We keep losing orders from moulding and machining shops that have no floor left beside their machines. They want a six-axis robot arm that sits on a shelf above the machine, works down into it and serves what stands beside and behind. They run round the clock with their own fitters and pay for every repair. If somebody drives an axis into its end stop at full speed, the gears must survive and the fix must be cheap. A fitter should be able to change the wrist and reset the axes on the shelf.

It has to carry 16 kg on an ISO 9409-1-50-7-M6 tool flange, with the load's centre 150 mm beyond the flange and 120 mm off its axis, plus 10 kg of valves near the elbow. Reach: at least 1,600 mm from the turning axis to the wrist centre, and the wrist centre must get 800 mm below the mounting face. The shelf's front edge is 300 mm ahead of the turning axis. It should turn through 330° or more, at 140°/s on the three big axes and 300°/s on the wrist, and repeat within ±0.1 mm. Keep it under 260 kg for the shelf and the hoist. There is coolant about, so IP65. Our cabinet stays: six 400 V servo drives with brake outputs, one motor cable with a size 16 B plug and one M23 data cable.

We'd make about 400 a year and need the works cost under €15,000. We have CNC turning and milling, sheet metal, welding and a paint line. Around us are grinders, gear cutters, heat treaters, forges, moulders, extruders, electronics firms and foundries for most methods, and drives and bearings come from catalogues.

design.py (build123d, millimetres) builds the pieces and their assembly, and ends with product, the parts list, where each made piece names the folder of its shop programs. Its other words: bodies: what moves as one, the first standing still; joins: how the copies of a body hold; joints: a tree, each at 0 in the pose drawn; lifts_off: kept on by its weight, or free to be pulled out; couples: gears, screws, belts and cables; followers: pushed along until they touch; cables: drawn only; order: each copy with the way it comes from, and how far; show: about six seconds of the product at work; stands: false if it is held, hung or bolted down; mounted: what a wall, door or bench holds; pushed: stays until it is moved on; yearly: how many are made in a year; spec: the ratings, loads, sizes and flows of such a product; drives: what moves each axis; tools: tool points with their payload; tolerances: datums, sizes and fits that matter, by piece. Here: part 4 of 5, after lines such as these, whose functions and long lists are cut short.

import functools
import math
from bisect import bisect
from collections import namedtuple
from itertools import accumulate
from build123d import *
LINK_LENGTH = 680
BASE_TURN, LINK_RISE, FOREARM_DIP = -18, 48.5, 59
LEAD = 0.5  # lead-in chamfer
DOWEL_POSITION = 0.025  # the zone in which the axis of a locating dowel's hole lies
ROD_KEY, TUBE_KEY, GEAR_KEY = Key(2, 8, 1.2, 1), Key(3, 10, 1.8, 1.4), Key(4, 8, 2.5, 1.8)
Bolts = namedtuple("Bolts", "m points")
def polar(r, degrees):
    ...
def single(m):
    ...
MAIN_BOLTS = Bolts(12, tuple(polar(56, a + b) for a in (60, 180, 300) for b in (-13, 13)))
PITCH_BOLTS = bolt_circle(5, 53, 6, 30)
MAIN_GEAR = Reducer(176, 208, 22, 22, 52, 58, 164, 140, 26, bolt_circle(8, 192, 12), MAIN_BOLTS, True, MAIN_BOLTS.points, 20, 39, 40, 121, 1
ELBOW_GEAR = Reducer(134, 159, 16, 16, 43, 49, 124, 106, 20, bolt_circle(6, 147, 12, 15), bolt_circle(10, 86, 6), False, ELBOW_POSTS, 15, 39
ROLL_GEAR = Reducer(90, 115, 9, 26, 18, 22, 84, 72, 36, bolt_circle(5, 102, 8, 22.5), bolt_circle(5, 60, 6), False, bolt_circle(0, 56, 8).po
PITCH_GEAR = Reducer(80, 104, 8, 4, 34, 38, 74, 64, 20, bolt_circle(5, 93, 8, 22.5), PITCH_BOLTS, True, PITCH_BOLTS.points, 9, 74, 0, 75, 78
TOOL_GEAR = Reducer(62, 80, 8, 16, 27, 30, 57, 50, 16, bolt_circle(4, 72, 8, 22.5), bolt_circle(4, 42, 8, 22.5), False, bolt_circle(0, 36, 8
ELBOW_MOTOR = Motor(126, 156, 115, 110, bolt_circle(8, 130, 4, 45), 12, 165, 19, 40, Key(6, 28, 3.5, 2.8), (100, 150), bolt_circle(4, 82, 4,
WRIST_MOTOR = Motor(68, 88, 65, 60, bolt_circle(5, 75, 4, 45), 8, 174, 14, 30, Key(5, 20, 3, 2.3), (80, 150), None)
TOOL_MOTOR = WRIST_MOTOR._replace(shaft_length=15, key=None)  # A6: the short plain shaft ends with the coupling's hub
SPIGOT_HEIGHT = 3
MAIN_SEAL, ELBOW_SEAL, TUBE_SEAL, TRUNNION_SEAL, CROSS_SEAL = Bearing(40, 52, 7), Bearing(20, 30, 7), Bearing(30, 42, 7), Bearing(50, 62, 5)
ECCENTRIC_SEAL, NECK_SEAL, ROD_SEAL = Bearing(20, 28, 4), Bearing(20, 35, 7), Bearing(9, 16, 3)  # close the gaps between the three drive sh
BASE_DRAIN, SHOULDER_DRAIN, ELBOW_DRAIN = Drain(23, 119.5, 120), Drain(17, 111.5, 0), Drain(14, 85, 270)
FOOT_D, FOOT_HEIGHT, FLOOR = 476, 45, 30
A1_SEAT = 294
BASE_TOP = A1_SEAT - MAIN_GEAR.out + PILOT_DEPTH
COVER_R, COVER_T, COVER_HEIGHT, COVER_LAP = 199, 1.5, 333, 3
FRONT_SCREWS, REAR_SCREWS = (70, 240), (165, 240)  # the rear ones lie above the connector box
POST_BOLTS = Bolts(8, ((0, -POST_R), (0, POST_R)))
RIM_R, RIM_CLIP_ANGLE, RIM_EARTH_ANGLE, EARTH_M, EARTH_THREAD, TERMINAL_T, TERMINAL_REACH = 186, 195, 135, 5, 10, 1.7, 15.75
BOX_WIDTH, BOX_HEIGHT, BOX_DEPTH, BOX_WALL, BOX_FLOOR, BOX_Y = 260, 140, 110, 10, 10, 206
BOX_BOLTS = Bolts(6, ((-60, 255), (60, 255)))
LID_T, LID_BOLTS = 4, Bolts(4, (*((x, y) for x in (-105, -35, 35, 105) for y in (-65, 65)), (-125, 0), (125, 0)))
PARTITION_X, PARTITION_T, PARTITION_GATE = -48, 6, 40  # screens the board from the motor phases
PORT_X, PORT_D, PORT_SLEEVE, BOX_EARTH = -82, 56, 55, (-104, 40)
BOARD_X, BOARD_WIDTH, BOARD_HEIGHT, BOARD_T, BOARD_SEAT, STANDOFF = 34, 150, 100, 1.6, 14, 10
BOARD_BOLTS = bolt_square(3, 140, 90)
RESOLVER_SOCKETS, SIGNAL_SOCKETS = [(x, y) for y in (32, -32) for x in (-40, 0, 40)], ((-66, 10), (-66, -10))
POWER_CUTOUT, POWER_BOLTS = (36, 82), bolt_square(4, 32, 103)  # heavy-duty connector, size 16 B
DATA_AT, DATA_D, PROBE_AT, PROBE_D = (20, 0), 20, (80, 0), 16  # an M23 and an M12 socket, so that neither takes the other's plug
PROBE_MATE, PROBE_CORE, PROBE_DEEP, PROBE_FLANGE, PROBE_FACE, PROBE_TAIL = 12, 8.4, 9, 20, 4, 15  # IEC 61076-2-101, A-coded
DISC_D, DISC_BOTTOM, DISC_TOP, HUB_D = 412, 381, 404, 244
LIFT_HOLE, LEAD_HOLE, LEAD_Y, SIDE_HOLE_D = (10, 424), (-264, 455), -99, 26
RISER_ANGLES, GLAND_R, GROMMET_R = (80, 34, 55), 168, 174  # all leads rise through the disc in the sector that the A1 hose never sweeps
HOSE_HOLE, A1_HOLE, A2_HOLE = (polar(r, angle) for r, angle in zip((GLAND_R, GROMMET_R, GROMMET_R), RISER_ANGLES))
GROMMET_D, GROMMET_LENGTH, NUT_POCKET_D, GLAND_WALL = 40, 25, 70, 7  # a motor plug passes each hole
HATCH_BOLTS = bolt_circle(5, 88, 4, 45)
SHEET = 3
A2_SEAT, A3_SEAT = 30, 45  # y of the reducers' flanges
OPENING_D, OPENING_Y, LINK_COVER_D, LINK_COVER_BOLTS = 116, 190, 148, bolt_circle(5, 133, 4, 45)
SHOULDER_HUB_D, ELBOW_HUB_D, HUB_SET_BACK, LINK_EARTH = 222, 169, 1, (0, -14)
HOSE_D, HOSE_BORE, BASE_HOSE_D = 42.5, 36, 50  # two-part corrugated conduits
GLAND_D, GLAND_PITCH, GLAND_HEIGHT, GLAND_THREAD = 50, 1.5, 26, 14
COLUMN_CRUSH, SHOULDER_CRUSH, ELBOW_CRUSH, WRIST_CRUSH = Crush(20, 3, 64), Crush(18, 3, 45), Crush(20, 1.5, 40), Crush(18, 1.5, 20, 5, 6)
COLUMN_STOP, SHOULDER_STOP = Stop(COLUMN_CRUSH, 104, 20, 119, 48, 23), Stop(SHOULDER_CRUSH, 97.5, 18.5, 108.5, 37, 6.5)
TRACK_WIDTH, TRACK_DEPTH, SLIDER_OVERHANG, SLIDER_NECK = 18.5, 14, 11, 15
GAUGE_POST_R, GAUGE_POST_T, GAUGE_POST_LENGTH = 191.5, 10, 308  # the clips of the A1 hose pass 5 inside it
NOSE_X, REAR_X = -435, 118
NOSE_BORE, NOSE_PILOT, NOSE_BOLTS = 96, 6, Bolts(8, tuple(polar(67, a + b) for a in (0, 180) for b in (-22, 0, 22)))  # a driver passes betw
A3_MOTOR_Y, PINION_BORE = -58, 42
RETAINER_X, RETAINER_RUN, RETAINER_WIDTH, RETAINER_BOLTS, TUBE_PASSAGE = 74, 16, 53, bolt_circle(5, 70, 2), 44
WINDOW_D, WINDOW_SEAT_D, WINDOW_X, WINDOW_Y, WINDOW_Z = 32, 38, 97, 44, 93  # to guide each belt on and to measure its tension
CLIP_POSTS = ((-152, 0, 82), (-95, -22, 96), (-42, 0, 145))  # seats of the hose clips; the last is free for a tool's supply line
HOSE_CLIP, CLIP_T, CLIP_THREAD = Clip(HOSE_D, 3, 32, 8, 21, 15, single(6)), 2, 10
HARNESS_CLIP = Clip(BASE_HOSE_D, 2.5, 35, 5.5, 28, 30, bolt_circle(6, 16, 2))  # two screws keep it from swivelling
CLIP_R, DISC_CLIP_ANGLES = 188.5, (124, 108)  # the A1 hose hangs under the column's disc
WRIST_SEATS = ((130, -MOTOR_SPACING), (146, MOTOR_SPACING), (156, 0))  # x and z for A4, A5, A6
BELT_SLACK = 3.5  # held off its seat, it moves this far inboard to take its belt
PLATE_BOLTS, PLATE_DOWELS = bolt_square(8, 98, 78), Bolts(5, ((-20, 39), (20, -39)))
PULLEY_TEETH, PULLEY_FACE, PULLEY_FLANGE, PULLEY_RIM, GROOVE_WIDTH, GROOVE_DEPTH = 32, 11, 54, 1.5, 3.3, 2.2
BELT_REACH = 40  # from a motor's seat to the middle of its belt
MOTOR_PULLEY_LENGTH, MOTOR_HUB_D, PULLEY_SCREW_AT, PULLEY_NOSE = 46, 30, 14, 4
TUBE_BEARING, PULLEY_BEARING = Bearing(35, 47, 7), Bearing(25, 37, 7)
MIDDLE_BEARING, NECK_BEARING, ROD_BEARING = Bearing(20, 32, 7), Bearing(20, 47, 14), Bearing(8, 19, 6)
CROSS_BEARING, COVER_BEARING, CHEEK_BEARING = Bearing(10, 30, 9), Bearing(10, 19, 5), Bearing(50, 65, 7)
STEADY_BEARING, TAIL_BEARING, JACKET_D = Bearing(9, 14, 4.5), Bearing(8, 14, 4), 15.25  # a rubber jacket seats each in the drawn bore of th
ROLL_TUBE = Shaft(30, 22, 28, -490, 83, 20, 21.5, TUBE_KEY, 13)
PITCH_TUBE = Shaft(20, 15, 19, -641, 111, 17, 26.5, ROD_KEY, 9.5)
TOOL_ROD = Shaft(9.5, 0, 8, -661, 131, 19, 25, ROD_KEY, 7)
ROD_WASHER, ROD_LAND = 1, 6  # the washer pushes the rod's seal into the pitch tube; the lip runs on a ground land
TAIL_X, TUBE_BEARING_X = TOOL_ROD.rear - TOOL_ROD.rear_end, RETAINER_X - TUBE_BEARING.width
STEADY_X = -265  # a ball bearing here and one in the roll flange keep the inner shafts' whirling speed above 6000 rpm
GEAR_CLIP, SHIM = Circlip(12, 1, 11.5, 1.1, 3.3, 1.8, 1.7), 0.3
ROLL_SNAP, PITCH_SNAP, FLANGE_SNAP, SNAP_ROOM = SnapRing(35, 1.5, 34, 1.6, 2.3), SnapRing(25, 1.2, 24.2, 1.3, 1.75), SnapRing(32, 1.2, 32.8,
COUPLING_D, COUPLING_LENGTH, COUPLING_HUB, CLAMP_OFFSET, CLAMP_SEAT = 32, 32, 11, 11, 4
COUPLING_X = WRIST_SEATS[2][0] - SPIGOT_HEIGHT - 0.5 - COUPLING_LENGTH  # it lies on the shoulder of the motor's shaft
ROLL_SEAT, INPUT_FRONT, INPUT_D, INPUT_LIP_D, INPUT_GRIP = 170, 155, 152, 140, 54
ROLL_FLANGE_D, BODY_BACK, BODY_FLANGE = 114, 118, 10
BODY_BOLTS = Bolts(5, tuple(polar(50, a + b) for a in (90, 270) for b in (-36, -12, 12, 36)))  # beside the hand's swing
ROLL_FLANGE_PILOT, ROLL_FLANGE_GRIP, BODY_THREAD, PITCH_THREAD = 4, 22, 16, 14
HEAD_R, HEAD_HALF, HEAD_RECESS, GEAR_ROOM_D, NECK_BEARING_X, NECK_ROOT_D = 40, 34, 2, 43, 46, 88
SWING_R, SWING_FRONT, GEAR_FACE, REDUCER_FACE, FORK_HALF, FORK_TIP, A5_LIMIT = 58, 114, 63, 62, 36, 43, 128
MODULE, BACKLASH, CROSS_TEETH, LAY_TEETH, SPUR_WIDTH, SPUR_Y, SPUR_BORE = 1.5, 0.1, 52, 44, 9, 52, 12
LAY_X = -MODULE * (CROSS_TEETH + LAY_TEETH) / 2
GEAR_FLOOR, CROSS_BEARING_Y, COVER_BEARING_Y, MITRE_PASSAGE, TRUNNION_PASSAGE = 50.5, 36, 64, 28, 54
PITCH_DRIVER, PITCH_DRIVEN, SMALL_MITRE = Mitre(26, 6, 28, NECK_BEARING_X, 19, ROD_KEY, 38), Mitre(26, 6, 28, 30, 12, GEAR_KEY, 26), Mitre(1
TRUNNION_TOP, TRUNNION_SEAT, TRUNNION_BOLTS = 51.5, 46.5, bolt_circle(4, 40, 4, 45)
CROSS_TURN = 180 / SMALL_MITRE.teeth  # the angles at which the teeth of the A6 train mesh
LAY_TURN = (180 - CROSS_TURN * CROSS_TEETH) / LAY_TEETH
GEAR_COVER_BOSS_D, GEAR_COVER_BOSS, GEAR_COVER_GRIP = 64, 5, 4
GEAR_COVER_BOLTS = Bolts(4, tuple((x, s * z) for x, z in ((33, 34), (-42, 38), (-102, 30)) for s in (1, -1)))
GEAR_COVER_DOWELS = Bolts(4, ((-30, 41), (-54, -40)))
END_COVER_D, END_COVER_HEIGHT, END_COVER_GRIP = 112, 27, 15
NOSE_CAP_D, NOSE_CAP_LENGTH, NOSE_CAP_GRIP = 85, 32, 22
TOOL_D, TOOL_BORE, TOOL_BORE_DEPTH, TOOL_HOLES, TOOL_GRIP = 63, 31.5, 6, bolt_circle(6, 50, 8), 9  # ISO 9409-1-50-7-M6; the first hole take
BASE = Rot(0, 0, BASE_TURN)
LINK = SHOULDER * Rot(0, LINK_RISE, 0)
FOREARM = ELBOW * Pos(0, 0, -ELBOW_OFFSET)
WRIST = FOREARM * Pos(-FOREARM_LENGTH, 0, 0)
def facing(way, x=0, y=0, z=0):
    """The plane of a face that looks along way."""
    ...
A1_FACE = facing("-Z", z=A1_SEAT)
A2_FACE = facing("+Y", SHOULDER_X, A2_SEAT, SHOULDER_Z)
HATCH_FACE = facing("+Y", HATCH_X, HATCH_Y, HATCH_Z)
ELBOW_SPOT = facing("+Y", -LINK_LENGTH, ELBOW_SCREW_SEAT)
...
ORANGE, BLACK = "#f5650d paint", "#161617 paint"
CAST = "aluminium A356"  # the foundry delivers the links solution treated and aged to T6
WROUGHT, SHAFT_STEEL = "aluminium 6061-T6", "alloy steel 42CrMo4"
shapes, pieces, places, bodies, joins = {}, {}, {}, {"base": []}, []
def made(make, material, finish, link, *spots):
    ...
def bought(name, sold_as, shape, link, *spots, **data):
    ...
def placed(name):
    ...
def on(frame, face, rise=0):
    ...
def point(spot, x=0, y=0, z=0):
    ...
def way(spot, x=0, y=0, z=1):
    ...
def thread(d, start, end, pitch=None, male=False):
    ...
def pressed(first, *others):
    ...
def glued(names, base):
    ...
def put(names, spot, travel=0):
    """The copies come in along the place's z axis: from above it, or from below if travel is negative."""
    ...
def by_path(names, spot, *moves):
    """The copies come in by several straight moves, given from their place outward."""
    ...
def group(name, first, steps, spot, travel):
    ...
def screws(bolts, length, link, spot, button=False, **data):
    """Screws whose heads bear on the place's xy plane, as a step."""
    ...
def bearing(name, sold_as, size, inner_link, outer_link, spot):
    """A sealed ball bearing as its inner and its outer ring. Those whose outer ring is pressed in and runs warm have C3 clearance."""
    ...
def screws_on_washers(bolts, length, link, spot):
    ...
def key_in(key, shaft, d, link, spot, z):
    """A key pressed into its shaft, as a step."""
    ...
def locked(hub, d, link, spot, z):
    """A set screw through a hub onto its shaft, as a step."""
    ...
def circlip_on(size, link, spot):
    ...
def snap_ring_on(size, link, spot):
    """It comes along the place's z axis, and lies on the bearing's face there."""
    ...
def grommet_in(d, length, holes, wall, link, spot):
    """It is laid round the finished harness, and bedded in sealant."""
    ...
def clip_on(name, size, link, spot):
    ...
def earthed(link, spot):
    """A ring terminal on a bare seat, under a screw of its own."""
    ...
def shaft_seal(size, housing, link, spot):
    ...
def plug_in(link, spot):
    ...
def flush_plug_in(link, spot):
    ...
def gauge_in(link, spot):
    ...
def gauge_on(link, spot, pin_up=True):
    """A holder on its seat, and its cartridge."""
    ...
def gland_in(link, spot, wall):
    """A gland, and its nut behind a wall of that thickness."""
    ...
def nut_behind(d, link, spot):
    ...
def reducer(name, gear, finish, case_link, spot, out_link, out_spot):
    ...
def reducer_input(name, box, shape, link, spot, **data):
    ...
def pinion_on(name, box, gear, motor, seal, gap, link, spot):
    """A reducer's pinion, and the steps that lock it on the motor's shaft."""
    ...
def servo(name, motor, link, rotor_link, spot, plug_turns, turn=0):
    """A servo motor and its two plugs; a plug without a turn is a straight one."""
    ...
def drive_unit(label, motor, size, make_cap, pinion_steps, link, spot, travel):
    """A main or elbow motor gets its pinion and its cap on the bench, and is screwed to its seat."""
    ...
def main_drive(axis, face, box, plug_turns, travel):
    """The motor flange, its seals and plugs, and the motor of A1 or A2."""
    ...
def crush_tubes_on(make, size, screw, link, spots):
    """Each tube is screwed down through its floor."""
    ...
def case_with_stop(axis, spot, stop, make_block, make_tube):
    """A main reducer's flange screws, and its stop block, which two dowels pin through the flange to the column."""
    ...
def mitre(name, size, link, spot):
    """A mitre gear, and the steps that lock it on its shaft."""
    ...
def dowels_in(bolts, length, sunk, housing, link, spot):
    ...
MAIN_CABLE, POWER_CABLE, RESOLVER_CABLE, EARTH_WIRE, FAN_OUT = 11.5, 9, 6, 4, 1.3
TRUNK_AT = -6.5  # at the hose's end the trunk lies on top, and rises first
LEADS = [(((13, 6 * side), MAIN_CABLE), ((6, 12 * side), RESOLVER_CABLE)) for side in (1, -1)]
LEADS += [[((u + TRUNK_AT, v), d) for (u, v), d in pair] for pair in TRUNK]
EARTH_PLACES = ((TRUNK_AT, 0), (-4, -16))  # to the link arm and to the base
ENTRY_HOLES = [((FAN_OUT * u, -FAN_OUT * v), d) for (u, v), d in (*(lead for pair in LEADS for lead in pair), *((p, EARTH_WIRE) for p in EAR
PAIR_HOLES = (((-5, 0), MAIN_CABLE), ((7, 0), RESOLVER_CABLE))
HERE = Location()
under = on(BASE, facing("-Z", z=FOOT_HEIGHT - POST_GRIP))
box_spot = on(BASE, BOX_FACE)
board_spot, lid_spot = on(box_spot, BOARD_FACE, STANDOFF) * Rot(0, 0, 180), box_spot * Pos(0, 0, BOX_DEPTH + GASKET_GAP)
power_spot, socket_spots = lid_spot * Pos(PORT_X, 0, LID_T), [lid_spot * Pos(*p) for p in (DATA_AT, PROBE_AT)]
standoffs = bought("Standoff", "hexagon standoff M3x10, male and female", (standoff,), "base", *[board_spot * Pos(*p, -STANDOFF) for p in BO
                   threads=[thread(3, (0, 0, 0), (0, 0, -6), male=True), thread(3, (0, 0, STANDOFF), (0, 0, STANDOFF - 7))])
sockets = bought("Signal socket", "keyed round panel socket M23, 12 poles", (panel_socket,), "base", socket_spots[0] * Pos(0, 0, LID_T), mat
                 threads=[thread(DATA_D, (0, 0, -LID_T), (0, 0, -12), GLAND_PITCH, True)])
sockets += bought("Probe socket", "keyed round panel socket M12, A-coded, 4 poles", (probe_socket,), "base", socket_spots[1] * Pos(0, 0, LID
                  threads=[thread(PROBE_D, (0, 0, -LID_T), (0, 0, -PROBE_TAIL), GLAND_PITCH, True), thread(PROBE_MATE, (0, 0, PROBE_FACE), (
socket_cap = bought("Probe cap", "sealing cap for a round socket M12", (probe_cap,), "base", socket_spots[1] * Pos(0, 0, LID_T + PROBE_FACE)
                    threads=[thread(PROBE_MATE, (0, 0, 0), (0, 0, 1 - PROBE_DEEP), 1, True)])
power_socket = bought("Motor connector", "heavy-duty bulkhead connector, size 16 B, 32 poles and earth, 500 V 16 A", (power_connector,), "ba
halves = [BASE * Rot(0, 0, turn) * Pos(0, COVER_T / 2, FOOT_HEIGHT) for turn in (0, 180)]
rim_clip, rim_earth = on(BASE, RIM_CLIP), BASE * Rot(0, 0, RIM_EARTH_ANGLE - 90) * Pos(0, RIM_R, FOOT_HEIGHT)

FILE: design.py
earth_spots = on(box_spot, BOX_EARTH_FACE), rim_earth * Rot(0, 0, -20), on(LINK, at(ELBOW_SPOT, LINK_EARTH)) * Rot(0, 0, -12)
connector_box = made(make_connector_box, CAST, BLACK, "base", box_spot)
order = [
    {"put": made(make_base, "ductile iron", ORANGE, "base", BASE)},
    put(made(make_trailing_stop, SHAFT_STEEL, "blackened steel", "A1 slider", BASE * Rot(0, 0, TRACK_MIDDLE) * Pos(0, 0, BASE_TOP - TRACK_DEPTH)), HERE, 30),
    flush_plug_in("base", on(BASE, drain_mouth(facing("+Z", z=BASE_TOP), BASE_DRAIN))),
    *clip_on("Harness clip", HARNESS_CLIP, "base", rim_clip),
    *earthed("base", earth_spots[1]),
    put(made(make_cover_post, "mild steel S235", "zinc steel", "base", *[BASE * Pos(*p, FOOT_HEIGHT) for p in POST_BOLTS.points]), HERE, 30),
    screws(POST_BOLTS, 40, "base", under),
    put(made(make_gauge_post, "mild steel S235", "zinc steel", "base", BASE * Pos(-GAUGE_POST_R, 0, FOOT_HEIGHT)), HERE, 30),
    screws(GAUGE_POST_BOLTS, 35, "base", under),
    put(made(make_ported_base_cover, "steel DC01", BLACK, "base", halves[1]), HERE, 340),
    put(made(make_base_cover, "steel DC01", BLACK, "base", halves[0]), HERE, 340),
    *[screws(Bolts(6, [(0, z) for z in heights]), 16, "base", on(half, facing("-Y", y=-COVER_R - 2 * COVER_T)), True, finish="zinc steel") for half, heights in zip(halves, (FRONT_SCREWS, REAR_SCREWS))],
    *gauge_on("base", on(BASE, A1_PAD)),
    *group("connector box", connector_box, [
        *earthed("base", earth_spots[0]),
        put(standoffs, box_spot, 110),
        put(made(make_resolver_board, "FR4", "green plastic", "base", board_spot), box_spot, 100),
        screws(BOARD_BOLTS, 6, "base", board_spot * Pos(0, 0, BOARD_T))], HERE, 30),
    screws(BOX_BOLTS, 35, "base", under * Rot(0, 0, 180)),
    grommet_in(PORT_D, PORT_SLEEVE, ENTRY_HOLES, connector_box, "base", box_spot * Pos(PORT_X, 0, BOX_FLOOR)),
]

# A1: the reducer hangs under the column, and its carrier is bolted to the base
a1_box = reducer("Main reducer", MAIN_GEAR, "blackened steel", "column", A1_FACE.location, "base", on(BASE, A1_FACE))
a1_motor, a1_pinion, a1_steps = main_drive("A1", A1_FACE, a1_box, (None, None), 280)
column = made(make_column, CAST, ORANGE, "column", HERE)
grommet_spots = [*(Pos(*hole, DISC_BOTTOM - 1) * Rot(0, 0, angle + 45) * Rot(180, 0, 0) for hole, angle in zip((A1_HOLE, A2_HOLE), RISER_ANGLES[1:])),
                 FAR_FACE.location * Rot(0, 0, 90), facing("-Y", LEAD_HOLE[0], LEAD_Y, LEAD_HOLE[1]).location]
disc_clips = [face.location for face in DISC_CLIPS]
order += [
    *group("column", column, [
        put(a1_box.all, A1_FACE.location, 50),
        *case_with_stop("A1", A1_FACE.location, COLUMN_STOP, make_column_stop, make_column_crush_tube),
        *[grommet_in(GROMMET_D, GROMMET_LENGTH, PAIR_HOLES, column, "column", spot) for spot in grommet_spots],
        *[step for spot in disc_clips for step in clip_on("Harness clip", HARNESS_CLIP, "column", spot)],
        *gauge_on("column", A2_PAD.location),
        *gland_in("column", Pos(*HOSE_HOLE, DISC_TOP), GLAND_WALL)], HERE, 150),
    screws(MAIN_BOLTS, 100, "base", BASE * Pos(0, 0, A1_SEAT + MAIN_GEAR.back)),
    *a1_steps,
]

# A2 and the link arm
a2_out = on(LINK, facing("+Y", y=A2_SEAT))
a2_box = reducer("Main reducer", MAIN_GEAR, "blackened steel", "column", A2_FACE.location, "link", a2_out)
a2_motor, a2_pinion, a2_steps = main_drive("A2", A2_FACE, a2_box, (180, 150), 120)
order += [
    put(a2_box.all, A2_FACE.location, 90),
    *case_with_stop("A2", A2_FACE.location, SHOULDER_STOP, make_shoulder_stop, make_crush_tube),
    *group("link arm", made(make_link_arm, CAST, ORANGE, "link", LINK), [
        *earthed("link", earth_spots[2]),
        *[flush_plug_in("link", on(LINK, drain_mouth(face, drain))) for face, *_, drain in LINK_HUBS]], a2_out, 60),
    screws(MAIN_BOLTS, 110, "link", on(LINK, facing("-Y", y=A2_SEAT - MAIN_GEAR.back))),
    *a2_steps,
]

# A3 and the forearm
a3_spot, a3_motor_spot, rear_spot = on(FOREARM, A3_FACE), on(FOREARM, A3_MOTOR_FACE) * Rot(0, 0, 45), on(FOREARM, REAR_FACE)
in_arm = lambda x, z=0: on(FOREARM, facing("+X", x, 0, z))
forearm = made(make_forearm, CAST, ORANGE, "forearm", FOREARM)
a3_box = reducer("Elbow reducer", ELBOW_GEAR, "blackened steel", "forearm", a3_spot, "link", on(LINK, facing("+Y", -LINK_LENGTH, A3_SEAT)))
a3_motor = servo("Elbow motor", ELBOW_MOTOR, "forearm", "A3 rotor", a3_motor_spot, (120, 135))
a3_pinion, a3_pinion_steps = pinion_on("Elbow reducer pinion", a3_box, ELBOW_GEAR, ELBOW_MOTOR, ELBOW_SEAL, A3_SEAT - A3_MOTOR_Y, "A3 rotor", a3_spot * Rot(0, 0, -45))
grease_pan = glued(made(make_grease_pan, WROUGHT, "aluminium", "forearm", a3_spot), forearm)  # set in retaining compound
order += [
    *group("forearm", forearm, [
        *group("grease pan", grease_pan, [put(shaft_seal(ELBOW_SEAL, grease_pan, "forearm", a3_spot * Pos(0, 0, PAN_END + LEAD)), a3_spot, -15)], a3_spot, 70),
        put(a3_box.all, a3_spot, 70),
        screws(ELBOW_GEAR.case_bolts, 30, "forearm", a3_spot * Pos(0, 0, ELBOW_GEAR.thick)),
        flush_plug_in("forearm", on(FOREARM, ELBOW_FILLER)),
        *crush_tubes_on(make_elbow_crush_tube, ELBOW_CRUSH, 12, "forearm", [on(FOREARM, face) for face in HORN_FACES]),
        *gauge_on("forearm", on(FOREARM, A3_PAD))], a3_spot, -60),
    *screws_on_washers(ELBOW_GEAR.out_bolts, 35, "link", on(LINK, ELBOW_SPOT)),
    *drive_unit("A3 motor", a3_motor, ELBOW_MOTOR, make_elbow_motor_cap, a3_pinion_steps, "forearm", a3_motor_spot, 120),
]

# The two inner shafts with their gears and bearings
in_neck = lambda x: on(WRIST, facing("+X", x))
centre = in_neck(0)
pitch_tube = made(make_pitch_tube, SHAFT_STEEL, "bright steel", "A5 shaft", in_arm(PITCH_TUBE.front))
tool_rod = made(make_tool_rod, SHAFT_STEEL, "bright steel", "A6 shaft", in_arm(TOOL_ROD.front))
pitch_driver, driver_steps = mitre("Pitch driver mitre", PITCH_DRIVER, "A5 shaft", centre)
rod_mitre, rod_mitre_steps = mitre("Small mitre", SMALL_MITRE, "A6 shaft", centre)
neck_in, neck_out = bearing("Neck bearing", "BEARING 6204", NECK_BEARING, "A5 shaft", "wrist", in_neck(NECK_BEARING_X))
rod_in, rod_out = bearing("Rod bearing", "sealed ball bearing 698 C3, 8 x 19 x 6", ROD_BEARING, "A6 shaft", "A5 shaft", in_neck(SMALL_MITRE.back))
steady_in, steady_out = bearing("Steady bearing", "shielded ball bearing 679, 9 x 14 x 4.5", STEADY_BEARING, "A6 shaft", "A5 shaft", in_arm(STEADY_X))
tail_in, tail_out = bearing("Tail bearing", "shielded ball bearing MR148, 8 x 14 x 4", TAIL_BEARING, "A6 shaft", "A5 shaft", in_arm(TAIL_X))
wrist_body = made(make_wrist_body, CAST, ORANGE, "wrist", WRIST)
for pair in ((pitch_tube, neck_in, pitch_driver), (tool_rod, rod_in, steady_in, tail_in), (rod_out, pitch_driver)):
    pressed(*pair)


def jacketed(name, outer, size, x, travel):
    """The step that stretches a rubber jacket over a bearing."""
    jacket = bought(name, f"lipped NBR jacket for an outer ring of {size.outside} x {size.width}", (bearing_jacket, size), "A5 shaft", in_arm(x), material="rubber NBR", finish="black rubber")
    pressed(jacket, outer, pitch_tube)
    return put(jacket, centre, travel)


rod_washer = bought("Seal washer", f"shim ring DIN 988 13x19x{ROD_WASHER}", (sleeve, 13.1, 18.9, 0, ROD_WASHER), "A5 shaft", in_arm(PITCH_TUBE.front - ROD_WASHER), material="steel", finish="bright steel")
rod_seal = shaft_seal(ROD_SEAL, pitch_tube, "A5 shaft", on(FOREARM, facing("-X", PITCH_TUBE.front + ROD_SEAL.width)))
wrist_steps = group("inner shafts", pitch_tube, [
    put(neck_in + neck_out, centre, -40),
    key_in(PITCH_TUBE.key, pitch_tube, PITCH_TUBE.end_d, "A5 shaft", in_arm(PITCH_TUBE.front), PITCH_TUBE.key_at),
    *driver_steps,
    *group("tool rod", tool_rod, [  # its two small bearings are pushed into the greased tube by hand, and come out with it
        put(steady_in + steady_out, centre, 400), jacketed("Steady jacket", steady_out, STEADY_BEARING, STEADY_X, 400),
        put(tail_in + tail_out, centre, 25), jacketed("Tail jacket", tail_out, TAIL_BEARING, TAIL_X, 25),
        put(rod_seal, centre, -30), put(rod_washer, centre, -30), put(rod_in + rod_out, centre, -30),
        key_in(ROD_KEY, tool_rod, TOOL_ROD.end_d, "A6 shaft", centre, MITRE_KEY_AT), *rod_mitre_steps], centre, -800)], centre, 120)

# A4: hollow reducer, roll flange and input housing
a4_spot = on(WRIST, facing("-X", ROLL_SEAT))
roll_spot = a4_spot * Pos(0, 0, ROLL_GEAR.out)
a4_box = reducer("Roll reducer", ROLL_GEAR, "grey steel", "forearm", a4_spot, "wrist", a4_spot)
a4_input = reducer_input("Roll reducer eccentric", a4_box, (roll_eccentric,), "A4 shaft", a4_spot)
roll_tube = made(make_roll_tube, SHAFT_STEEL, "bright steel", "A4 shaft", in_arm(ROLL_TUBE.front))
input_housing = made(make_input_housing, WROUGHT, ORANGE, "forearm", a4_spot)
roll_flange = made(make_roll_flange, WROUGHT, ORANGE, "wrist", roll_spot)
front_in, front_out = bearing("Middle bearing", "sealed ball bearing 6804 C3, 20 x 32 x 7", MIDDLE_BEARING, "A5 shaft", "wrist", roll_spot * Pos(0, 0, FRONT_SEAT))
pressed(roll_tube, a4_input)
pressed(front_out, roll_flange)
wrist_steps += [
    put(made(make_bearing_spacer, WROUGHT, "aluminium", "wrist", in_neck(SPACER_X)), centre, 750),
    *group("roll unit", input_housing, [
        *group("roll reducer", a4_box.all + a4_input, [  # the tube is pressed in first, while an anvil reaches the eccentric through the carrier's bore
            *group("roll tube", roll_tube, [key_in(TUBE_KEY, roll_tube, ROLL_TUBE.end_d, "A4 shaft", in_arm(ROLL_TUBE.front), ROLL_TUBE.key_at)], centre, 40),
            put(shaft_seal(ECCENTRIC_SEAL, a4_input, "A4 shaft", a4_spot * Pos(0, 0, ECCENTRIC_SEAL_SEAT)), a4_spot, 15)], a4_spot, 610),
        screws(ROLL_GEAR.case_bolts, 20, "forearm", a4_spot * Pos(0, 0, ROLL_GEAR.thick)),
        *group("roll flange", roll_flange, [
            put(front_in + front_out, a4_spot, 35),
            snap_ring_on(FLANGE_SNAP, "wrist", roll_spot * Pos(0, 0, FRONT_SNAP)),
            put(shaft_seal(NECK_SEAL, roll_flange, "wrist", roll_spot * Pos(0, 0, NECK_SEAL_SEAT)), a4_spot, 15)], a4_spot, 20),
        screws(ROLL_GEAR.out_bolts, 30, "wrist", roll_spot * Pos(0, 0, ROLL_FLANGE_GRIP)),
        *[plug_in("forearm", on(a4_spot, face)) for face in INPUT_PLUGS]], centre, 700),
    *screws_on_washers(BODY_BOLTS, 25, "wrist", on(WRIST, facing("-X", BODY_BACK - BODY_FLANGE))),
    *gauge_on("forearm", on(a4_spot, A4_PAD), False),
    put(shaft_seal(TUBE_SEAL, input_housing, "forearm", a4_spot * Pos(0, 0, INPUT_SEAL_SEAT - TUBE_SEAL.width)), centre, 570),
]
sliding_keys = []

for size, tube, link in ((ROLL_TUBE, roll_tube, "A4 shaft"), (PITCH_TUBE, pitch_tube, "A5 shaft")):  # a sleeve covers each empty keyseat while the lips pass
    long_key, key_z = rear_key(size)
    wrist_steps.append(key_in(long_key, tube, size.end_d, link, in_arm(size.front), key_z))
    sliding_keys += wrist_steps[-1]["put"]

# A5: the swing housing rides on the reducer and on the trunnion
near, far = on(WRIST, facing("-Y")), on(WRIST, facing("+Y"))
cross_spot, lay_spot = near * Rot(0, 0, CROSS_TURN), near * Pos(LAY_X, 0) * Rot(0, 0, LAY_TURN)
a5_spot, end_spot = near * Pos(0, 0, -PITCH_ORIGIN), on(WRIST, CHEEK_FAR)
swing = made(make_swing_housing, CAST, ORANGE, "hand", WRIST)
trunnion = made(make_trunnion, SHAFT_STEEL, "bright steel", "wrist", near)
gear_cover = made(make_gear_cover, WROUGHT, ORANGE, "hand", on(WRIST, CHEEK_NEAR))
a5_box = reducer("Pitch reducer", PITCH_GEAR, "grey steel", "hand", a5_spot, "wrist", a5_spot)
a5_input = reducer_input("Pitch reducer eccentric", a5_box, (pitch_eccentric,), "A5 input", a5_spot)
pitch_driven, driven_steps = mitre("Pitch driven mitre", PITCH_DRIVEN, "A5 input", far)
cheek_in, cheek_out = bearing("Cheek bearing", "thin section bearing 50 x 65 x 7, radial, C3, 6.1 kN", CHEEK_BEARING, "wrist", "hand", on(WRIST, CHEEK_SEAL_FACE))
pressed(cheek_out, swing)


def cross_shaft(link, spot, make_gear, housing, housing_link):
    """A cross shaft, its two gears, and the steps for its outer and its inner end. The spur gear is pressed onto the bare shaft,
    the bearing follows by its inner ring, and four fingers through the gear press the outer ring into its seat."""
    shaft = made(make_cross_shaft, SHAFT_STEEL, "bright steel", link, spot)
    spur = made(make_gear, "case-hardening steel 16MnCr5", "grey steel", link, spot * Pos(0, 0, SPUR_Y))
    bevel, bevel_steps = mitre("Small mitre", SMALL_MITRE, link, spot)
    inner, outer = bearing("Cross bearing", "sealed ball bearing 6200 C3, 10 x 30 x 9", CROSS_BEARING, link, housing_link, spot * Pos(0, 0, CROSS_BEARING_Y))
    pressed(shaft, spur, inner)
    pressed(outer, housing)
    steps = [key_in(GEAR_KEY, shaft, SPUR_BORE, link, spot, SPUR_KEY_AT), put(spur, spot, 25), circlip_on(GEAR_CLIP, link, spot * Pos(0, 0, CROSS_GROOVE[1])), put(inner + outer, spot, -45)]
    return shaft, spur, bevel, steps, [key_in(ROD_KEY, shaft, SMALL_MITRE.bore, link, spot, MITRE_KEY_AT), *bevel_steps]


cross, cross_gear, cross_mitre, cross_outer, cross_inner = cross_shaft("A6 cross shaft", cross_spot, make_cross_gear, trunnion, "wrist")
lay, lay_gear, lay_mitre, lay_outer, lay_inner = cross_shaft("A6 lay shaft", lay_spot, make_lay_gear, swing, "hand")
cover_steps = []
for link, spot in (("A6 cross shaft", cross_spot), ("A6 lay shaft", lay_spot)):  # shims, picked at assembly, set the shafts' end play
    inner, outer = bearing("Cover bearing", "BEARING 6800", COVER_BEARING, link, "hand", spot * Pos(0, 0, COVER_BEARING_Y))
    pressed(outer, gear_cover)
    shim = bought("Shim", f"shim ring DIN 988 13x19x{SHIM}", (sleeve, 13.1, 18.9, 0, SHIM), "hand", spot * Pos(0, 0, CROSS_END), material="steel", finish="bright steel")
    cover_steps += [put(shim, near, -15), put(inner + outer, near, -15)]
wrist_steps += [
    flush_plug_in("wrist", on(WRIST, HEAD_DRAIN)),
    *group("swing housing", swing, [
        put(shaft_seal(TRUNNION_SEAL, swing, "hand", on(WRIST, CHEEK_SEAL_FACE, -TRUNNION_SEAL.width)), near, 35),
        put(cheek_in + cheek_out, near, 30),
        *crush_tubes_on(make_wrist_crush_tube, WRIST_CRUSH, 12, "hand", [on(WRIST, face) for face in FORK_SEATS]),
        dowels_in(GEAR_COVER_DOWELS, 10, 6, swing, "hand", on(WRIST, CHEEK_NEAR))], centre, -110),
    *group("pitch reducer", a5_box.all + a5_input, [key_in(GEAR_KEY, a5_input, PITCH_DRIVEN.bore, "A5 input", far, DRIVEN_KEY_AT), *driven_steps], far, 60),
    screws(PITCH_BOLTS, 55, "wrist", far * Pos(0, 0, PITCH_ORIGIN + PITCH_GEAR.back)),
    put(made(make_end_cover, WROUGHT, ORANGE, "hand", end_spot), far, 25),
    screws(PITCH_GEAR.case_bolts, 25, "hand", end_spot * Pos(0, 0, END_COVER_GRIP)),
    plug_in("hand", end_spot * Pos(0, 0, END_COVER_HEIGHT)),
    *[plug_in("hand", on(WRIST, face)) for face in OIL_PLUGS],
    gauge_in("hand", on(WRIST, A5_EAR)),
    *group("trunnion", trunnion, [
        put(shaft_seal(CROSS_SEAL, trunnion, "wrist", near * Pos(0, 0, CROSS_SEAL_Y)), near, 25),
        *group("cross shaft", cross, cross_outer, near, 50), *cross_inner], near, 60),
    screws(TRUNNION_BOLTS, 20, "wrist", near * Pos(0, 0, TRUNNION_SEAT)) | {"travel": 45},
    *group("lay shaft", lay, [*lay_outer, *lay_inner], near, 60),
    *group("gear cover", gear_cover, cover_steps, near, 15),
    screws(GEAR_COVER_BOLTS, 12, "hand", on(WRIST, CHEEK_NEAR, GEAR_COVER_GRIP)),
]

# A6: reducer, nose cap and tool flange
a6_spot = on(WRIST, A6_FACE)
a6_turned, tool_spot = a6_spot * Rot(0, 0, -LAY_TURN - CROSS_TURN), a6_spot * Pos(0, 0, TOOL_GEAR.out)
a6_apex = a6_turned * Pos(0, 0, -LAY_X - SWING_FRONT)
a6_box = reducer("Tool reducer", TOOL_GEAR, "grey steel", "hand", a6_spot, "flange", a6_spot)
a6_input = reducer_input("Tool reducer eccentric", a6_box, (tool_eccentric,), "A6 input", a6_turned)
tool_mitre, tool_mitre_steps = mitre("Small mitre", SMALL_MITRE, "A6 input", a6_apex)
wrist_steps += [
    *group("tool reducer", a6_box.all + a6_input, [key_in(ROD_KEY, a6_input, SMALL_MITRE.bore, "A6 input", a6_apex, MITRE_KEY_AT), *tool_mitre_steps], a6_spot, 45),
    put(made(make_nose_cap, WROUGHT, ORANGE, "hand", a6_spot), a6_spot, 35),
    screws(TOOL_GEAR.case_bolts, 30, "hand", a6_spot * Pos(0, 0, NOSE_CAP_GRIP)),
    put(made(make_tool_flange, SHAFT_STEEL, "blackened steel", "flange", tool_spot), a6_spot, 15),
    screws(TOOL_GEAR.out_bolts, 16, "flange", tool_spot * Pos(0, 0, TOOL_GRIP)),
]

# Behind the elbow: bearings, pulleys, belts, coupling, motor plate and wrist motors
# The two pulleys run on bearings of their own and stay in the forearm; the tubes plug into them, with anti-fretting paste.
# With its six screws out and the rod's clamp loosened through the plate's side, the wrist draws out as a unit, keys and all.
tube_in, tube_out = bearing("Tube bearing", "sealed ball bearing 6807, 35 x 47 x 7", TUBE_BEARING, "A4 pulley", "forearm", in_arm(TUBE_BEARING_X))
inner_in, inner_out = bearing("Pulley bearing", "sealed ball bearing 6805, 25 x 37 x 7", PULLEY_BEARING, "A5 pulley", "A4 pulley", in_arm(PULLEY_BEARING_X))
roll_pulley = made(make_roll_pulley, "steel C45", "blackened steel", "A4 pulley", in_arm(ROLL_PULLEY_X))
pitch_pulley = made(make_pitch_pulley, "steel C45", "blackened steel", "A5 pulley", in_arm(PITCH_PULLEY_X))
coupling = bought("Coupling", f"backlash-free bellows coupling {COUPLING_D} x {COUPLING_LENGTH}, 4.5 N m, 0.5 mm of axial travel each way, clamp hubs bored 8 and 14", (bellows_coupling,), "A6 shaft", in_arm(COUPLING_X),
                  material="aluminium", finish="aluminium", grams=50, threads=[thread(4, (-CLAMP_OFFSET, 0.5, z), (-CLAMP_OFFSET, 10, z)) for z in CLAMP_SCREWS])
rod_clamp, motor_clamp = (screws(single(4), 12, "A6 shaft", on(in_arm(COUPLING_X), face)) for face in CLAMP_SEATS)
pressed(tube_in, roll_pulley)
pressed(inner_in, pitch_pulley)
glued(inner_out, roll_pulley)  # set in retaining compound, since the pitch pulley hides it from a press
a4_motor, a5_motor = (servo("Wrist motor", WRIST_MOTOR, "forearm", link, in_arm(*at_seat), (180, 145), 90) for link, at_seat in zip(("A4 rotor", "A5 rotor"), WRIST_SEATS))
a6_motor = servo("Tool motor", TOOL_MOTOR, "forearm", "A6 shaft", in_arm(*WRIST_SEATS[2]), (180, 145), 90)
belts = bought("Timing belt", "timing belt round-tooth 5 mm, 9 wide, endless, 350 long, 70 teeth", (timing_belt,), "forearm", *[in_arm(x - BELT_REACH, min(z, 0)) for x, z in WRIST_SEATS[:2]], material="rubber", finish="black rubber", flexible=True)
joins += [[*coupling, *shaft, "clamp"] for shaft in (tool_rod, a6_motor.rotor)]
order += [
    *group("pulleys", roll_pulley, [
        put(made(make_bearing_retainer, "mild steel S235", "zinc steel", "forearm", in_arm(RETAINER_X)), centre, -20),
        put(tube_in + tube_out, centre, -20),
        snap_ring_on(ROLL_SNAP, "A4 pulley", on(FOREARM, facing("-X", TUBE_BEARING_X))),
        *group("pitch pulley", pitch_pulley, [put(inner_in + inner_out, centre, -20), snap_ring_on(PITCH_SNAP, "A5 pulley", on(FOREARM, facing("-X", PULLEY_BEARING_X)))], centre, 20)], centre, 65),
    screws(RETAINER_BOLTS, 12, "forearm", in_arm(RETAINER_X + SHEET)) | {"travel": 60},
    *group("wrist", wrist_body, wrist_steps, centre, -580),
    screws(NOSE_BOLTS, 70, "forearm", a4_spot * Pos(0, 0, INPUT_END + INPUT_GRIP)) | {"travel": 420},
    put(belts[:1], centre, 50),
    put(belts[1:], centre, 35),
    dowels_in(PLATE_DOWELS, 16, 9, forearm, "forearm", rear_spot),
    put(made(make_motor_plate, WROUGHT, ORANGE, "forearm", rear_spot), centre, 45),
    screws(PLATE_BOLTS, 30, "forearm", in_arm(WRIST_SEATS[0][0])),
]
motor_pulleys = []
for axis, motor, (x, z) in zip(("A4", "A5"), (a4_motor, a5_motor), WRIST_SEATS):
    spot = on(FOREARM, facing("-X", x - SPIGOT_HEIGHT - 0.5, 0, z))
    wheel = made(make_motor_pulley, "aluminium 7075-T6", "aluminium", f"{axis} rotor", spot)
    motor_pulleys += wheel
    built, fitted = group(f"{axis} motor", motor.all, [put(wheel, spot, 35), locked(MOTOR_HUB_D, WRIST_MOTOR.shaft, f"{axis} rotor", spot, PULLEY_SCREW_AT)], centre, 55)
    outward = math.copysign(BELT_SLACK, z)
    order += [built, by_path(fitted["put"], FOREARM, (SPIGOT_HEIGHT + 0.5, 0, 0), (0, 0, -outward), (PULLEY_FACE, 0, 0), (0, 0, outward), (fitted["travel"], 0, 0))]
windows = bought("Window plug", f"blanking plug M{WINDOW_D}x1.5 with O-ring", (window_plug,), "forearm", *[on(FOREARM, face) for face in WINDOWS], material="PA6", finish="black plastic",
                 threads=[thread(WINDOW_D, (0, 0, 0), (0, 0, -10), GLAND_PITCH, True)])
order += [
    *group("A6 motor", a6_motor.all, [put(coupling, centre, -20), motor_clamp], centre, 45),
    *[screws(WRIST_MOTOR.bolts, 16, "forearm", in_arm(x + WRIST_MOTOR.flange, z)) for x, z in WRIST_SEATS],
    rod_clamp | {"travel": 60},  # tightened last, with the bellows at rest
    put(windows, on(FOREARM, WINDOWS[0]), 15),
    *[flush_plug_in("forearm", spot) for spot in (on(rear_spot, CLAMP_HOLE), on(FOREARM, BELT_DRAIN))],
]

# Harness fittings and covers
clip_spots = [FOREARM * Pos(*post) * Rot(0, 0, turn) for post, turn in zip(CLIP_POSTS, (-45, -12))]
for spot in clip_spots:
    order += clip_on("Hose clip", HOSE_CLIP, "forearm", spot)
for label, face in zip(("shoulder cover", "elbow cover"), OPENING_FACES):
    spot, outer = on(LINK, face), on(LINK, face, SHEET)
    order += [*group(label, made(make_link_cover, "aluminium 5052-H32", ORANGE, "link", spot), gland_in("link", outer, SHEET), spot, 25), screws(LINK_COVER_BOLTS, 12, "link", outer, True)]
motors = (a1_motor, a2_motor, a3_motor, a4_motor, a5_motor, a6_motor)
order += [step for motor in motors for step in motor.plugging]
order += [
    put(made(make_hatch_cover, "aluminium 5052-H32", ORANGE, "column", HATCH_FACE.location), HATCH_FACE.location, 15),
    screws(HATCH_BOLTS, 12, "column", on(HERE, HATCH_FACE, SHEET), True),
    put(made(make_box_gasket, "rubber NBR", "black rubber", "base", box_spot * Pos(0, 0, BOX_DEPTH)), lid_spot, 10),
    *group("connector plate", made(make_connector_plate, "mild steel S235", BLACK, "base", lid_spot), [
        put(power_socket, lid_spot, 20), screws(POWER_BOLTS, 10, "base", power_spot * Pos(0, 0, 5)), put(sockets, lid_spot, 20),
        *[nut_behind(d, "base", s) for d, s in zip((DATA_D, PROBE_D), socket_spots)], put(socket_cap, lid_spot, 15)], lid_spot, 25),
    screws(LID_BOLTS, 16, "base", lid_spot * Pos(0, 0, LID_T), True),
]

# Harness
LOOP_R, LOOP_FLOOR, LOOP_BEND, LOOP_END = 153, 59, 260, 102
LOOP_TOP, HANG_R = DISC_BOTTOM - HARNESS_CLIP.rise, CLIP_R - HARNESS_CLIP.reach


def stop_at(link, frame, place, heading):
    return [link, point(frame, *place), way(frame, *heading)]


def round_base(link, r, degrees, z, sense, climb=0):
    """A point of the loop that lies round the pedestal."""
    return stop_at(link, HERE, (*polar(r, degrees), z), (*polar(sense, degrees + 90), climb))


def in_clip(link, spot, size, sense=1):
    return stop_at(link, spot, (0, -size.reach, size.rise), (sense, 0, 0))


def rolling_bend(turn):
    """A point of the half circle in which the hose climbs from the floor to the column."""
    r = (LOOP_TOP - LOOP_FLOOR) / 2
    back, up = polar(1, turn)
    return round_base("base" if turn < 90 else "column", LOOP_R, LOOP_BEND + math.degrees(r * up / LOOP_R), LOOP_FLOOR + r * (1 - back), back, up)


# The A1 hose is clamped once on the base and twice under the column. It lies round the floor and climbs in a rolling bend,
# guided between pedestal and cover; the bend travels half of A1's angle. Seen from the column it leaves the disc between 132 and 317 degrees,
# so the leads have the sector from 20 degrees to the hose's end to themselves.
entry = [stop_at("base", box_spot, (PORT_X, 0, z), (0, 0, -1)) for z in (BOX_FLOOR + 2, BOX_FLOOR - PORT_SLEEVE)]
base_loop = [
    stop_at("base", box_spot, (PORT_X - 8, 2, BOX_FLOOR - PORT_SLEEVE - 35), (-0.5, 0.15, -1)),
    round_base("base", LOOP_R, 143, 94, 1, -0.5),
    in_clip("base", rim_clip, HARNESS_CLIP, -1),
    round_base("base", LOOP_R, 220, LOOP_FLOOR, 1),
    *[rolling_bend(turn) for turn in range(0, 181, 36)],
    *[round_base("column", HANG_R, a, LOOP_TOP, -1) for a in (215, 170)],
    *[in_clip("column", spot, HARNESS_CLIP, -1) for spot in disc_clips],
    round_base("column", HANG_R, LOOP_END, LOOP_TOP, -1)]


def strand(path, packed, offset):
    """One cable of a bundle, without a twist: packed is its place in the A1 hose."""
    across, before, shifted = Vector(*way(BASE, 1, 0, 0)), Vector(*entry[0][2]), []
    for stops, (u, v) in ((entry, [FAN_OUT * c for c in packed]), (base_loop, packed), (path, offset)):
        for link, place, heading in stops:
            ahead = Vector(*heading)
            across, before = (across - (before + ahead) * (across.dot(ahead) / max(1 + before.dot(ahead), 0.01))).normalized(), ahead
            shifted.append([link, point(Pos(Vector(*place) + across * u + ahead.cross(across) * v)), heading])
    return shifted


def gripped(spot, place, sense):
    """A lead's way through its hole in a grommet."""
    return [stop_at("column", spot, (*place, z), (0, 0, sense)) for z in (-GROMMET_LENGTH - 1, 1)[::sense]]


def earth_end(link, spot, sense):
    return stop_at(link, spot, (TERMINAL_REACH - 1, 0, 2.45), (sense, 0, 0))


def wrist_branches(x, z):
    """From the hose's end, behind the elbow motor, to the two plugs of the wrist motor at x, z."""
    ways = []
    for y, lift in ((-66, 0), (-78, 24)):
        across = [stop_at("forearm", FOREARM, (REAR_X + z / 8 + 4, y, level), (lean, 0, -1)) for level, lean in ((62, 0.5), (-35, 0.1)) if level > z + lift + 30]
        ways.append(across + [stop_at("forearm", FOREARM, (x + 70, -56, z + lift), (1, 0, 0))] * bool(lift))
    return ways


GLAND_Y = OPENING_Y + SHEET
shoulder_hose = [
    stop_at("column", HERE, (*HOSE_HOLE, DISC_TOP + GLAND_HEIGHT - 4), (0, 0, 1)),
    stop_at("column", HERE, (-85, 250, 556), (-0.8, 0.6, 0)),
    stop_at("column", HERE, (-295, 345, 500), (-0.93, 0, -0.37)),
    stop_at("link", LINK, (0, GLAND_Y + GLAND_HEIGHT - 4, 0), (0, -1, 0))]
in_link = [stop_at("link", LINK, place, heading) for place, heading in (
    ((0, GLAND_Y - 12, 0), (0, -1, 0)), ((-45, 138, 0), (-1, 0, 0)), ((-LINK_LENGTH / 2, 138, -15), (-1, 0, 0)), ((45 - LINK_LENGTH, 140, 0), (-1, 0, 0)), ((-LINK_LENGTH, GLAND_Y - 12, 0), (0, 1, 0)))]
elbow_hose = [
    stop_at("link", LINK, (-LINK_LENGTH, GLAND_Y + GLAND_HEIGHT - 4, 0), (0, 1, 0)),
    stop_at("forearm", FOREARM, (-88, 312, 66), (-0.93, 0, 0.36)),
    stop_at("forearm", FOREARM, (-174, 213, 101), (-0.12, -1, 0.03)),
    stop_at("forearm", FOREARM, (-195, 62, 99), (-0.1, -1, -0.02)),
    *[in_clip("forearm", spot, HOSE_CLIP) for spot in clip_spots],
    stop_at("forearm", FOREARM, (-25, -72, 133), (1, -0.5, 0.1)),
    stop_at("forearm", FOREARM, (35, -86, 130), (1, 0, -0.2))]
riser = [stop_at("column", HERE, (*HOSE_HOLE, DISC_TOP - GLAND_WALL), (0, 0, 1))]
under_disc = [round_base("column", r, angle, z, -1, climb) for r, angle, z, climb in ((152, 80, 340, -0.2), (172, 54, 331, 0))]  # the A2 and A1 leads, tied to each other
round_well = [round_base("column", 135, 84, 480, 1), stop_at("column", HERE, (-75, 135, 458), (-1, 0, -0.3))]
behind_elbow = [stop_at("forearm", FOREARM, (105, -71, 100), (1, -0.75, -1))]  # the A3 power lead turns back to its plug in a bow
upper_trunk = riser + shoulder_hose + in_link + elbow_hose

# Supply rails, all from the cabinet, which holds their fuses and the drives' current limits:
#   drive outputs, 3 x 400 V, by the motor connector: A1 and A2 7.5 A (15 A peak), A3 4 A (8 A peak), A4 to A6 1.7 A (3 A peak);
#   brakes, 24 V, by the motor connector: 1 A for A1 and A2, 0.7 A for A3, 0.4 A for each wrist motor;
#   resolver board, 24 V 0.3 A, by the data socket; the board makes its own 5 V and 3.3 V.
# Each motor's power cable joins its winding, earth and brake to its drive and its brake output: 4 x 1.5 and 2 x 0.5 mm2 for A1 and A2,
# 4 x 0.75 and 2 x 0.34 mm2 for the others. Each resolver cable (4 twisted pairs of 0.14 mm2 under one screen) joins resolver,
# thermistor and screen to one of the board's sockets J1 to J6. The cables fill 44% of the A1 hose and 37% of the upper ones.
# The harness is made and tested on the bench: its plugs pass every hole and lock nut, and hoses, glands and grommets close round it.
# The zeroing probe plugs into the M12 socket, J8. The stop buttons are on the cabinet and the pendant:
# their two channels cut the drives and the brakes' 24 V. The robot has no fan.
# Earth wires of 4 mm2 run from the motor connector to the box, the base and the link arm; the column and the forearm
# are earthed by their motors' earth cores, through bare screwed flanges.
cables = [{"d": d, "finish": "black rubber", "through": hose} for d, hose in ((BASE_HOSE_D, base_loop), (HOSE_D, shoulder_hose), (HOSE_D, elbow_hose))]
branches = [[[stop_at("column", HERE, (156, 42, z), (0, -1, 0.4))] for z in (514, 562)], ([], []), (behind_elbow, [])] + [wrist_branches(*motor_seat) for motor_seat in WRIST_SEATS]
for k, motor in enumerate(motors):
    gate = stop_at("base", box_spot, (PARTITION_X, 6 - 12 * (k // 3), BOX_DEPTH - 12 - 7 * (k % 3)), (-1, 0, 0))
    starts = ([stop_at("base", power_spot, (8 * (k % 2) - 4, 5 * k - 12.5, -12), (0, 0, -1))], [stop_at("base", board_spot, (*RESOLVER_SOCKETS[k], BOARD_T), (0, 0, 1)), gate])
    for (packed, d), start, (hole, _), branch, lead in zip(LEADS[k], starts, PAIR_HOLES, branches[k], motor.leads):
        if motor is a1_motor:
            run = strand(under_disc, packed, packed) + gripped(grommet_spots[0], hole, -1)
        elif motor is a2_motor:
            outside = [[link, [x, y, z - hole[0]], heading] for link, (x, y, z), heading in round_well]
            in_beam = stop_at("column", HERE, (-196, -10, LEAD_HOLE[1] - hole[0]), (-1, -0.2, 0))
            run = strand(under_disc[:1], packed, packed) + gripped(grommet_spots[1], hole, -1) + outside + gripped(grommet_spots[2], hole, -1) + [in_beam] + gripped(grommet_spots[3], hole, 1)
        else:
            run = strand(upper_trunk, packed, (packed[0] - TRUNK_AT, packed[1]))
        cables.append({"d": d, "finish": "black rubber", "through": [*start, *run, *branch, lead]})
earth_ways = (
    [earth_end("base", earth_spots[0], -1)],
    [*strand([], EARTH_PLACES[1], (0, 0))[:2], earth_end("base", earth_spots[1], -1)],
    [*strand(riser + shoulder_hose + in_link[:3], EARTH_PLACES[0], (0, 0)), stop_at("link", earth_spots[2], (60, 0, 14), (-1, 0, -0.3)), earth_end("link", earth_spots[2], -1)])
for k, through in enumerate(earth_ways):
    cables.append({"d": EARTH_WIRE, "finish": "#7fb018 plastic", "through": [stop_at("base", power_spot, (4 * k - 4, 35, -12), (0, 0, -1)), *through]})
for spot, tail, socket in zip(socket_spots, (12, PROBE_TAIL), SIGNAL_SOCKETS):
    cables.append({"d": 4, "finish": "grey plastic", "through": [stop_at("base", spot, (0, 0, LID_T - tail), (0, 0, -1)), stop_at("base", board_spot, (*socket, BOARD_T), (0, 0, -1))]})


def hinge(name, parent, child, spot, travel=None):
    return {"name": name, "type": "hinge", "on": parent, "moves": child, "at": point(spot), "axis": way(spot)} | ({"range": list(travel)} if travel else {})


def couple(follows, drive, first, second, **how):
    return {"follows": follows, "drive": drive, "between": first + second, **how}


def drive(axis, motor, rated, peak, speed, **more):
    return {"joint": axis, "by": motor.stator + motor.rotor, "rated": rated, "peak": peak, "speed": speed, "brake": True, **more}


def dowelled(face, dowels, depth, play=0, more=()):
    """The drawing's note for a pair of dowel holes, which are reamed in one set-up with their joint face and gauged."""
    return {"features": [*({"at": point(face.location, *p, depth), "d": dowels.m + play, "size": "H7", "position": DOWEL_POSITION} for p in dowels.points), *more]}


def centring(face, d, size="H7", depth=1):
    """The drawing's note for a seat or pilot that centres a motor's pinion between its planets."""
    return {"at": point(face.location, z=-depth), "d": d, "size": size}


A1_POSE, A3_POSE = -90 - BASE_TURN, -LINK_RISE - FOREARM_DIP

if __name__ == "__main__":
    assembly = Compound(children=[
        *placed("Standoff"),  # Standoff
        *placed("Signal socket"),  # Signal socket
        *placed("Probe socket"),  # Probe socket
        *placed("Probe cap"),  # Probe cap
        *placed("Motor connector"),  # Motor connector
        *placed("Connector box"),  # Connector box
        *placed("Base"),  # Base
        *placed("Trailing stop"),  # Trailing stop
        *placed("Taper plug"),  # Taper plug
        *placed("Harness clip"),  # Harness clip
        *placed("Screw M6x10"),  # Screw M6x10
        *placed("Earth terminal"),  # Earth terminal
        *placed("Screw M5x10"),  # Screw M5x10
        *placed("Cover post"),  # Cover post
        *placed("Screw M8x40"),  # Screw M8x40
        *placed("Gauge post"),  # Gauge post
        *placed("Screw M6x35"),  # Screw M6x35
        *placed("Ported base cover"),  # Ported base cover
        *placed("Base cover"),  # Base cover
        *placed("Button screw M6x16"),  # Button screw M6x16
        *placed("Gauge holder"),  # Gauge holder
        *placed("Screw M5x20"),  # Screw M5x20
        *placed("Gauge cartridge"),  # Gauge cartridge
        *placed("Resolver board"),  # Resolver board
        *placed("Screw M3x6"),  # Screw M3x6
        *placed("Cable grommet 56"),  # Cable grommet 56
        *placed("Main reducer case"),  # Main reducer case
        *placed("Main reducer carrier"),  # Main reducer carrier
        *placed("Main reducer disc"),  # Main reducer disc
        *placed("Main reducer bearing"),  # Main reducer bearing
        *placed("Main reducer seal"),  # Main reducer seal
        *placed("Main reducer O-ring"),  # Main reducer O-ring
        *placed("Main reducer crank"),  # Main reducer crank
        *placed("Motor flange"),  # Motor flange

        *placed("Shaft seal 40x52x7"),  # Shaft seal 40x52x7
        *placed("Main motor housing"),  # Main motor housing
        *placed("Main motor stator"),  # Main motor stator
        *placed("Main motor rotor"),  # Main motor rotor
        *placed("Main motor bearing"),  # Main motor bearing
        *placed("Main motor brake"),  # Main motor brake
        *placed("Main motor resolver"),  # Main motor resolver
        *placed("Straight power plug"),  # Straight power plug
        *placed("Straight resolver plug"),  # Straight resolver plug
        *placed("Main reducer pinion"),  # Main reducer pinion
        *placed("Set screw M4x5"),  # Set screw M4x5
        *placed("Flange O-ring"),  # Flange O-ring
        *placed("Grease plug"),  # Grease plug
        *placed("Screw M6x30"),  # Screw M6x30
        *placed("Main motor cap"),  # Main motor cap
        *placed("Button screw M4x25"),  # Button screw M4x25
        *placed("Screw M10x30"),  # Screw M10x30
        *placed("Column"),  # Column
        *placed("Column stop"),  # Column stop
        *placed("Column crush tube"),  # Column crush tube
        *placed("Screw M4x10"),  # Screw M4x10
        *placed("Stop dowel"),  # Stop dowel
        *placed("Screw M8x60"),  # Screw M8x60
        *placed("Cable grommet 40"),  # Cable grommet 40
        *placed("Hose gland"),  # Hose gland
        *placed("Lock nut M50"),  # Lock nut M50
        *placed("Screw M12x100"),  # Screw M12x100
        *placed("Angled power plug"),  # Angled power plug
        *placed("Angled resolver plug"),  # Angled resolver plug
        *placed("Shoulder stop"),  # Shoulder stop
        *placed("Crush tube"),  # Crush tube
        *placed("Link arm"),  # Link arm
        *placed("Screw M12x110"),  # Screw M12x110
        *placed("Forearm"),  # Forearm
        *placed("Elbow reducer case"),  # Elbow reducer case
        *placed("Elbow reducer carrier"),  # Elbow reducer carrier
        *placed("Elbow reducer disc"),  # Elbow reducer disc
        *placed("Elbow reducer bearing"),  # Elbow reducer bearing
        *placed("Elbow reducer seal"),  # Elbow reducer seal
        *placed("Elbow reducer O-ring"),  # Elbow reducer O-ring
        *placed("Elbow reducer crank"),  # Elbow reducer crank
        *placed("Elbow motor housing"),  # Elbow motor housing
        *placed("Elbow motor stator"),  # Elbow motor stator
        *placed("Elbow motor rotor"),  # Elbow motor rotor
        *placed("Elbow motor bearing"),  # Elbow motor bearing
        *placed("Elbow motor brake"),  # Elbow motor brake
        *placed("Elbow motor resolver"),  # Elbow motor resolver
        *placed("Elbow reducer pinion"),  # Elbow reducer pinion
        *placed("Grease pan"),  # Grease pan
        *placed("Shaft seal 20x30x7"),  # Shaft seal 20x30x7
        *placed("Elbow crush tube"),  # Elbow crush tube
        *placed("Screw M4x12"),  # Screw M4x12
        *placed("Washer M10"),  # Washer M10
        *placed("Screw M10x35"),  # Screw M10x35
        *placed("Elbow motor cap"),  # Elbow motor cap
        *placed("Screw M8x25"),  # Screw M8x25
        *placed("Pitch tube"),  # Pitch tube
        *placed("Tool rod"),  # Tool rod
        *placed("Pitch driver mitre"),  # Pitch driver mitre
        *placed("Set screw M4x4"),  # Set screw M4x4
        *placed("Small mitre"),  # Small mitre
        *placed("Neck bearing inner ring"),  # Neck bearing inner ring
        *placed("Neck bearing outer ring"),  # Neck bearing outer ring
        *placed("Rod bearing inner ring"),  # Rod bearing inner ring
        *placed("Rod bearing outer ring"),  # Rod bearing outer ring
        *placed("Steady bearing inner ring"),  # Steady bearing inner ring
        *placed("Steady bearing outer ring"),  # Steady bearing outer ring
        *placed("Tail bearing inner ring"),  # Tail bearing inner ring
        *placed("Tail bearing outer ring"),  # Tail bearing outer ring
        *placed("Wrist body"),  # Wrist body
        *placed("Seal washer"),  # Seal washer
        *placed("Shaft seal 9x16x3"),  # Shaft seal 9x16x3
        *placed("Key 2x2x8"),  # Key 2x2x8
        *placed("Steady jacket"),  # Steady jacket
        *placed("Tail jacket"),  # Tail jacket
        *placed("Roll reducer case"),  # Roll reducer case
        *placed("Roll reducer carrier"),  # Roll reducer carrier
        *placed("Roll reducer disc"),  # Roll reducer disc
        *placed("Roll reducer bearing"),  # Roll reducer bearing
        *placed("Roll reducer seal"),  # Roll reducer seal
        *placed("Roll reducer O-ring"),  # Roll reducer O-ring
        *placed("Roll reducer eccentric"),  # Roll reducer eccentric
        *placed("Roll tube"),  # Roll tube
        *placed("Input housing"),  # Input housing
        *placed("Roll flange"),  # Roll flange
        *placed("Middle bearing inner ring"),  # Middle bearing inner ring
        *placed("Middle bearing outer ring"),  # Middle bearing outer ring
        *placed("Bearing spacer"),  # Bearing spacer
        *placed("Shaft seal 20x28x4"),  # Shaft seal 20x28x4
        *placed("Snap ring 32"),  # Snap ring 32
        *placed("Shaft seal 20x35x7"),  # Shaft seal 20x35x7
        *placed("Screw M5x30"),  # Screw M5x30
        *placed("Washer M5"),  # Washer M5
        *placed("Screw M5x25"),  # Screw M5x25
        *placed("Key 3x3x10"),  # Key 3x3x10
        *placed("Shaft seal 30x42x7"),  # Shaft seal 30x42x7
        *placed("Key 3x3x16"),  # Key 3x3x16
        *placed("Key 2x2x16"),  # Key 2x2x16
        *placed("Swing housing"),  # Swing housing
        *placed("Wrist crush tube"),  # Wrist crush tube
        *placed("Trunnion"),  # Trunnion
        *placed("Gear cover"),  # Gear cover
        *placed("Pitch reducer case"),  # Pitch reducer case
        *placed("Pitch reducer carrier"),  # Pitch reducer carrier
        *placed("Pitch reducer disc"),  # Pitch reducer disc
        *placed("Pitch reducer bearing"),  # Pitch reducer bearing
        *placed("Pitch reducer seal"),  # Pitch reducer seal
        *placed("Pitch reducer O-ring"),  # Pitch reducer O-ring
        *placed("Pitch reducer eccentric"),  # Pitch reducer eccentric
        *placed("Pitch driven mitre"),  # Pitch driven mitre
        *placed("Set screw M4x8"),  # Set screw M4x8
        *placed("Cheek bearing inner ring"),  # Cheek bearing inner ring
        *placed("Cheek bearing outer ring"),  # Cheek bearing outer ring
        *placed("Cross shaft"),  # Cross shaft
        *placed("Cross gear"),  # Cross gear
        *placed("Cross bearing inner ring"),  # Cross bearing inner ring
        *placed("Cross bearing outer ring"),  # Cross bearing outer ring
        *placed("Key 4x4x8"),  # Key 4x4x8
        *placed("Circlip 12"),  # Circlip 12
        *placed("Lay gear"),  # Lay gear
        *placed("Cover bearing inner ring"),  # Cover bearing inner ring
        *placed("Cover bearing outer ring"),  # Cover bearing outer ring
        *placed("Shim"),  # Shim
        *placed("Shaft seal 50x62x5"),  # Shaft seal 50x62x5
        *placed("Dowel 4x10"),  # Dowel 4x10
        *placed("Screw M5x55"),  # Screw M5x55
        *placed("End cover"),  # End cover
        *placed("Shaft seal 10x22x5"),  # Shaft seal 10x22x5
        *placed("Screw M4x20"),  # Screw M4x20
        *placed("Tool reducer case"),  # Tool reducer case
        *placed("Tool reducer carrier"),  # Tool reducer carrier
        *placed("Tool reducer disc"),  # Tool reducer disc
        *placed("Tool reducer bearing"),  # Tool reducer bearing
        *placed("Tool reducer seal"),  # Tool reducer seal
        *placed("Tool reducer O-ring"),  # Tool reducer O-ring
        *placed("Tool reducer eccentric"),  # Tool reducer eccentric
        *placed("Nose cap"),  # Nose cap
        *placed("Screw M4x30"),  # Screw M4x30
        *placed("Tool flange"),  # Tool flange
        *placed("Screw M4x16"),  # Screw M4x16
        *placed("Tube bearing inner ring"),  # Tube bearing inner ring
        *placed("Tube bearing outer ring"),  # Tube bearing outer ring
        *placed("Pulley bearing inner ring"),  # Pulley bearing inner ring
        *placed("Pulley bearing outer ring"),  # Pulley bearing outer ring
        *placed("Roll pulley"),  # Roll pulley
        *placed("Pitch pulley"),  # Pitch pulley
        *placed("Coupling"),  # Coupling
        *placed("Wrist motor housing"),  # Wrist motor housing
        *placed("Wrist motor stator"),  # Wrist motor stator
        *placed("Wrist motor rotor"),  # Wrist motor rotor
        *placed("Wrist motor bearing"),  # Wrist motor bearing
        *placed("Wrist motor brake"),  # Wrist motor brake
        *placed("Wrist motor resolver"),  # Wrist motor resolver
        *placed("Tool motor housing"),  # Tool motor housing
        *placed("Tool motor stator"),  # Tool motor stator
        *placed("Tool motor rotor"),  # Tool motor rotor
        *placed("Tool motor bearing"),  # Tool motor bearing
        *placed("Tool motor brake"),  # Tool motor brake
        *placed("Tool motor resolver"),  # Tool motor resolver
        *placed("Timing belt"),  # Timing belt
        *placed("Bearing retainer"),  # Bearing retainer
        *placed("Snap ring 35"),  # Snap ring 35
        *placed("Snap ring 25"),  # Snap ring 25
        *placed("Screw M5x12"),  # Screw M5x12
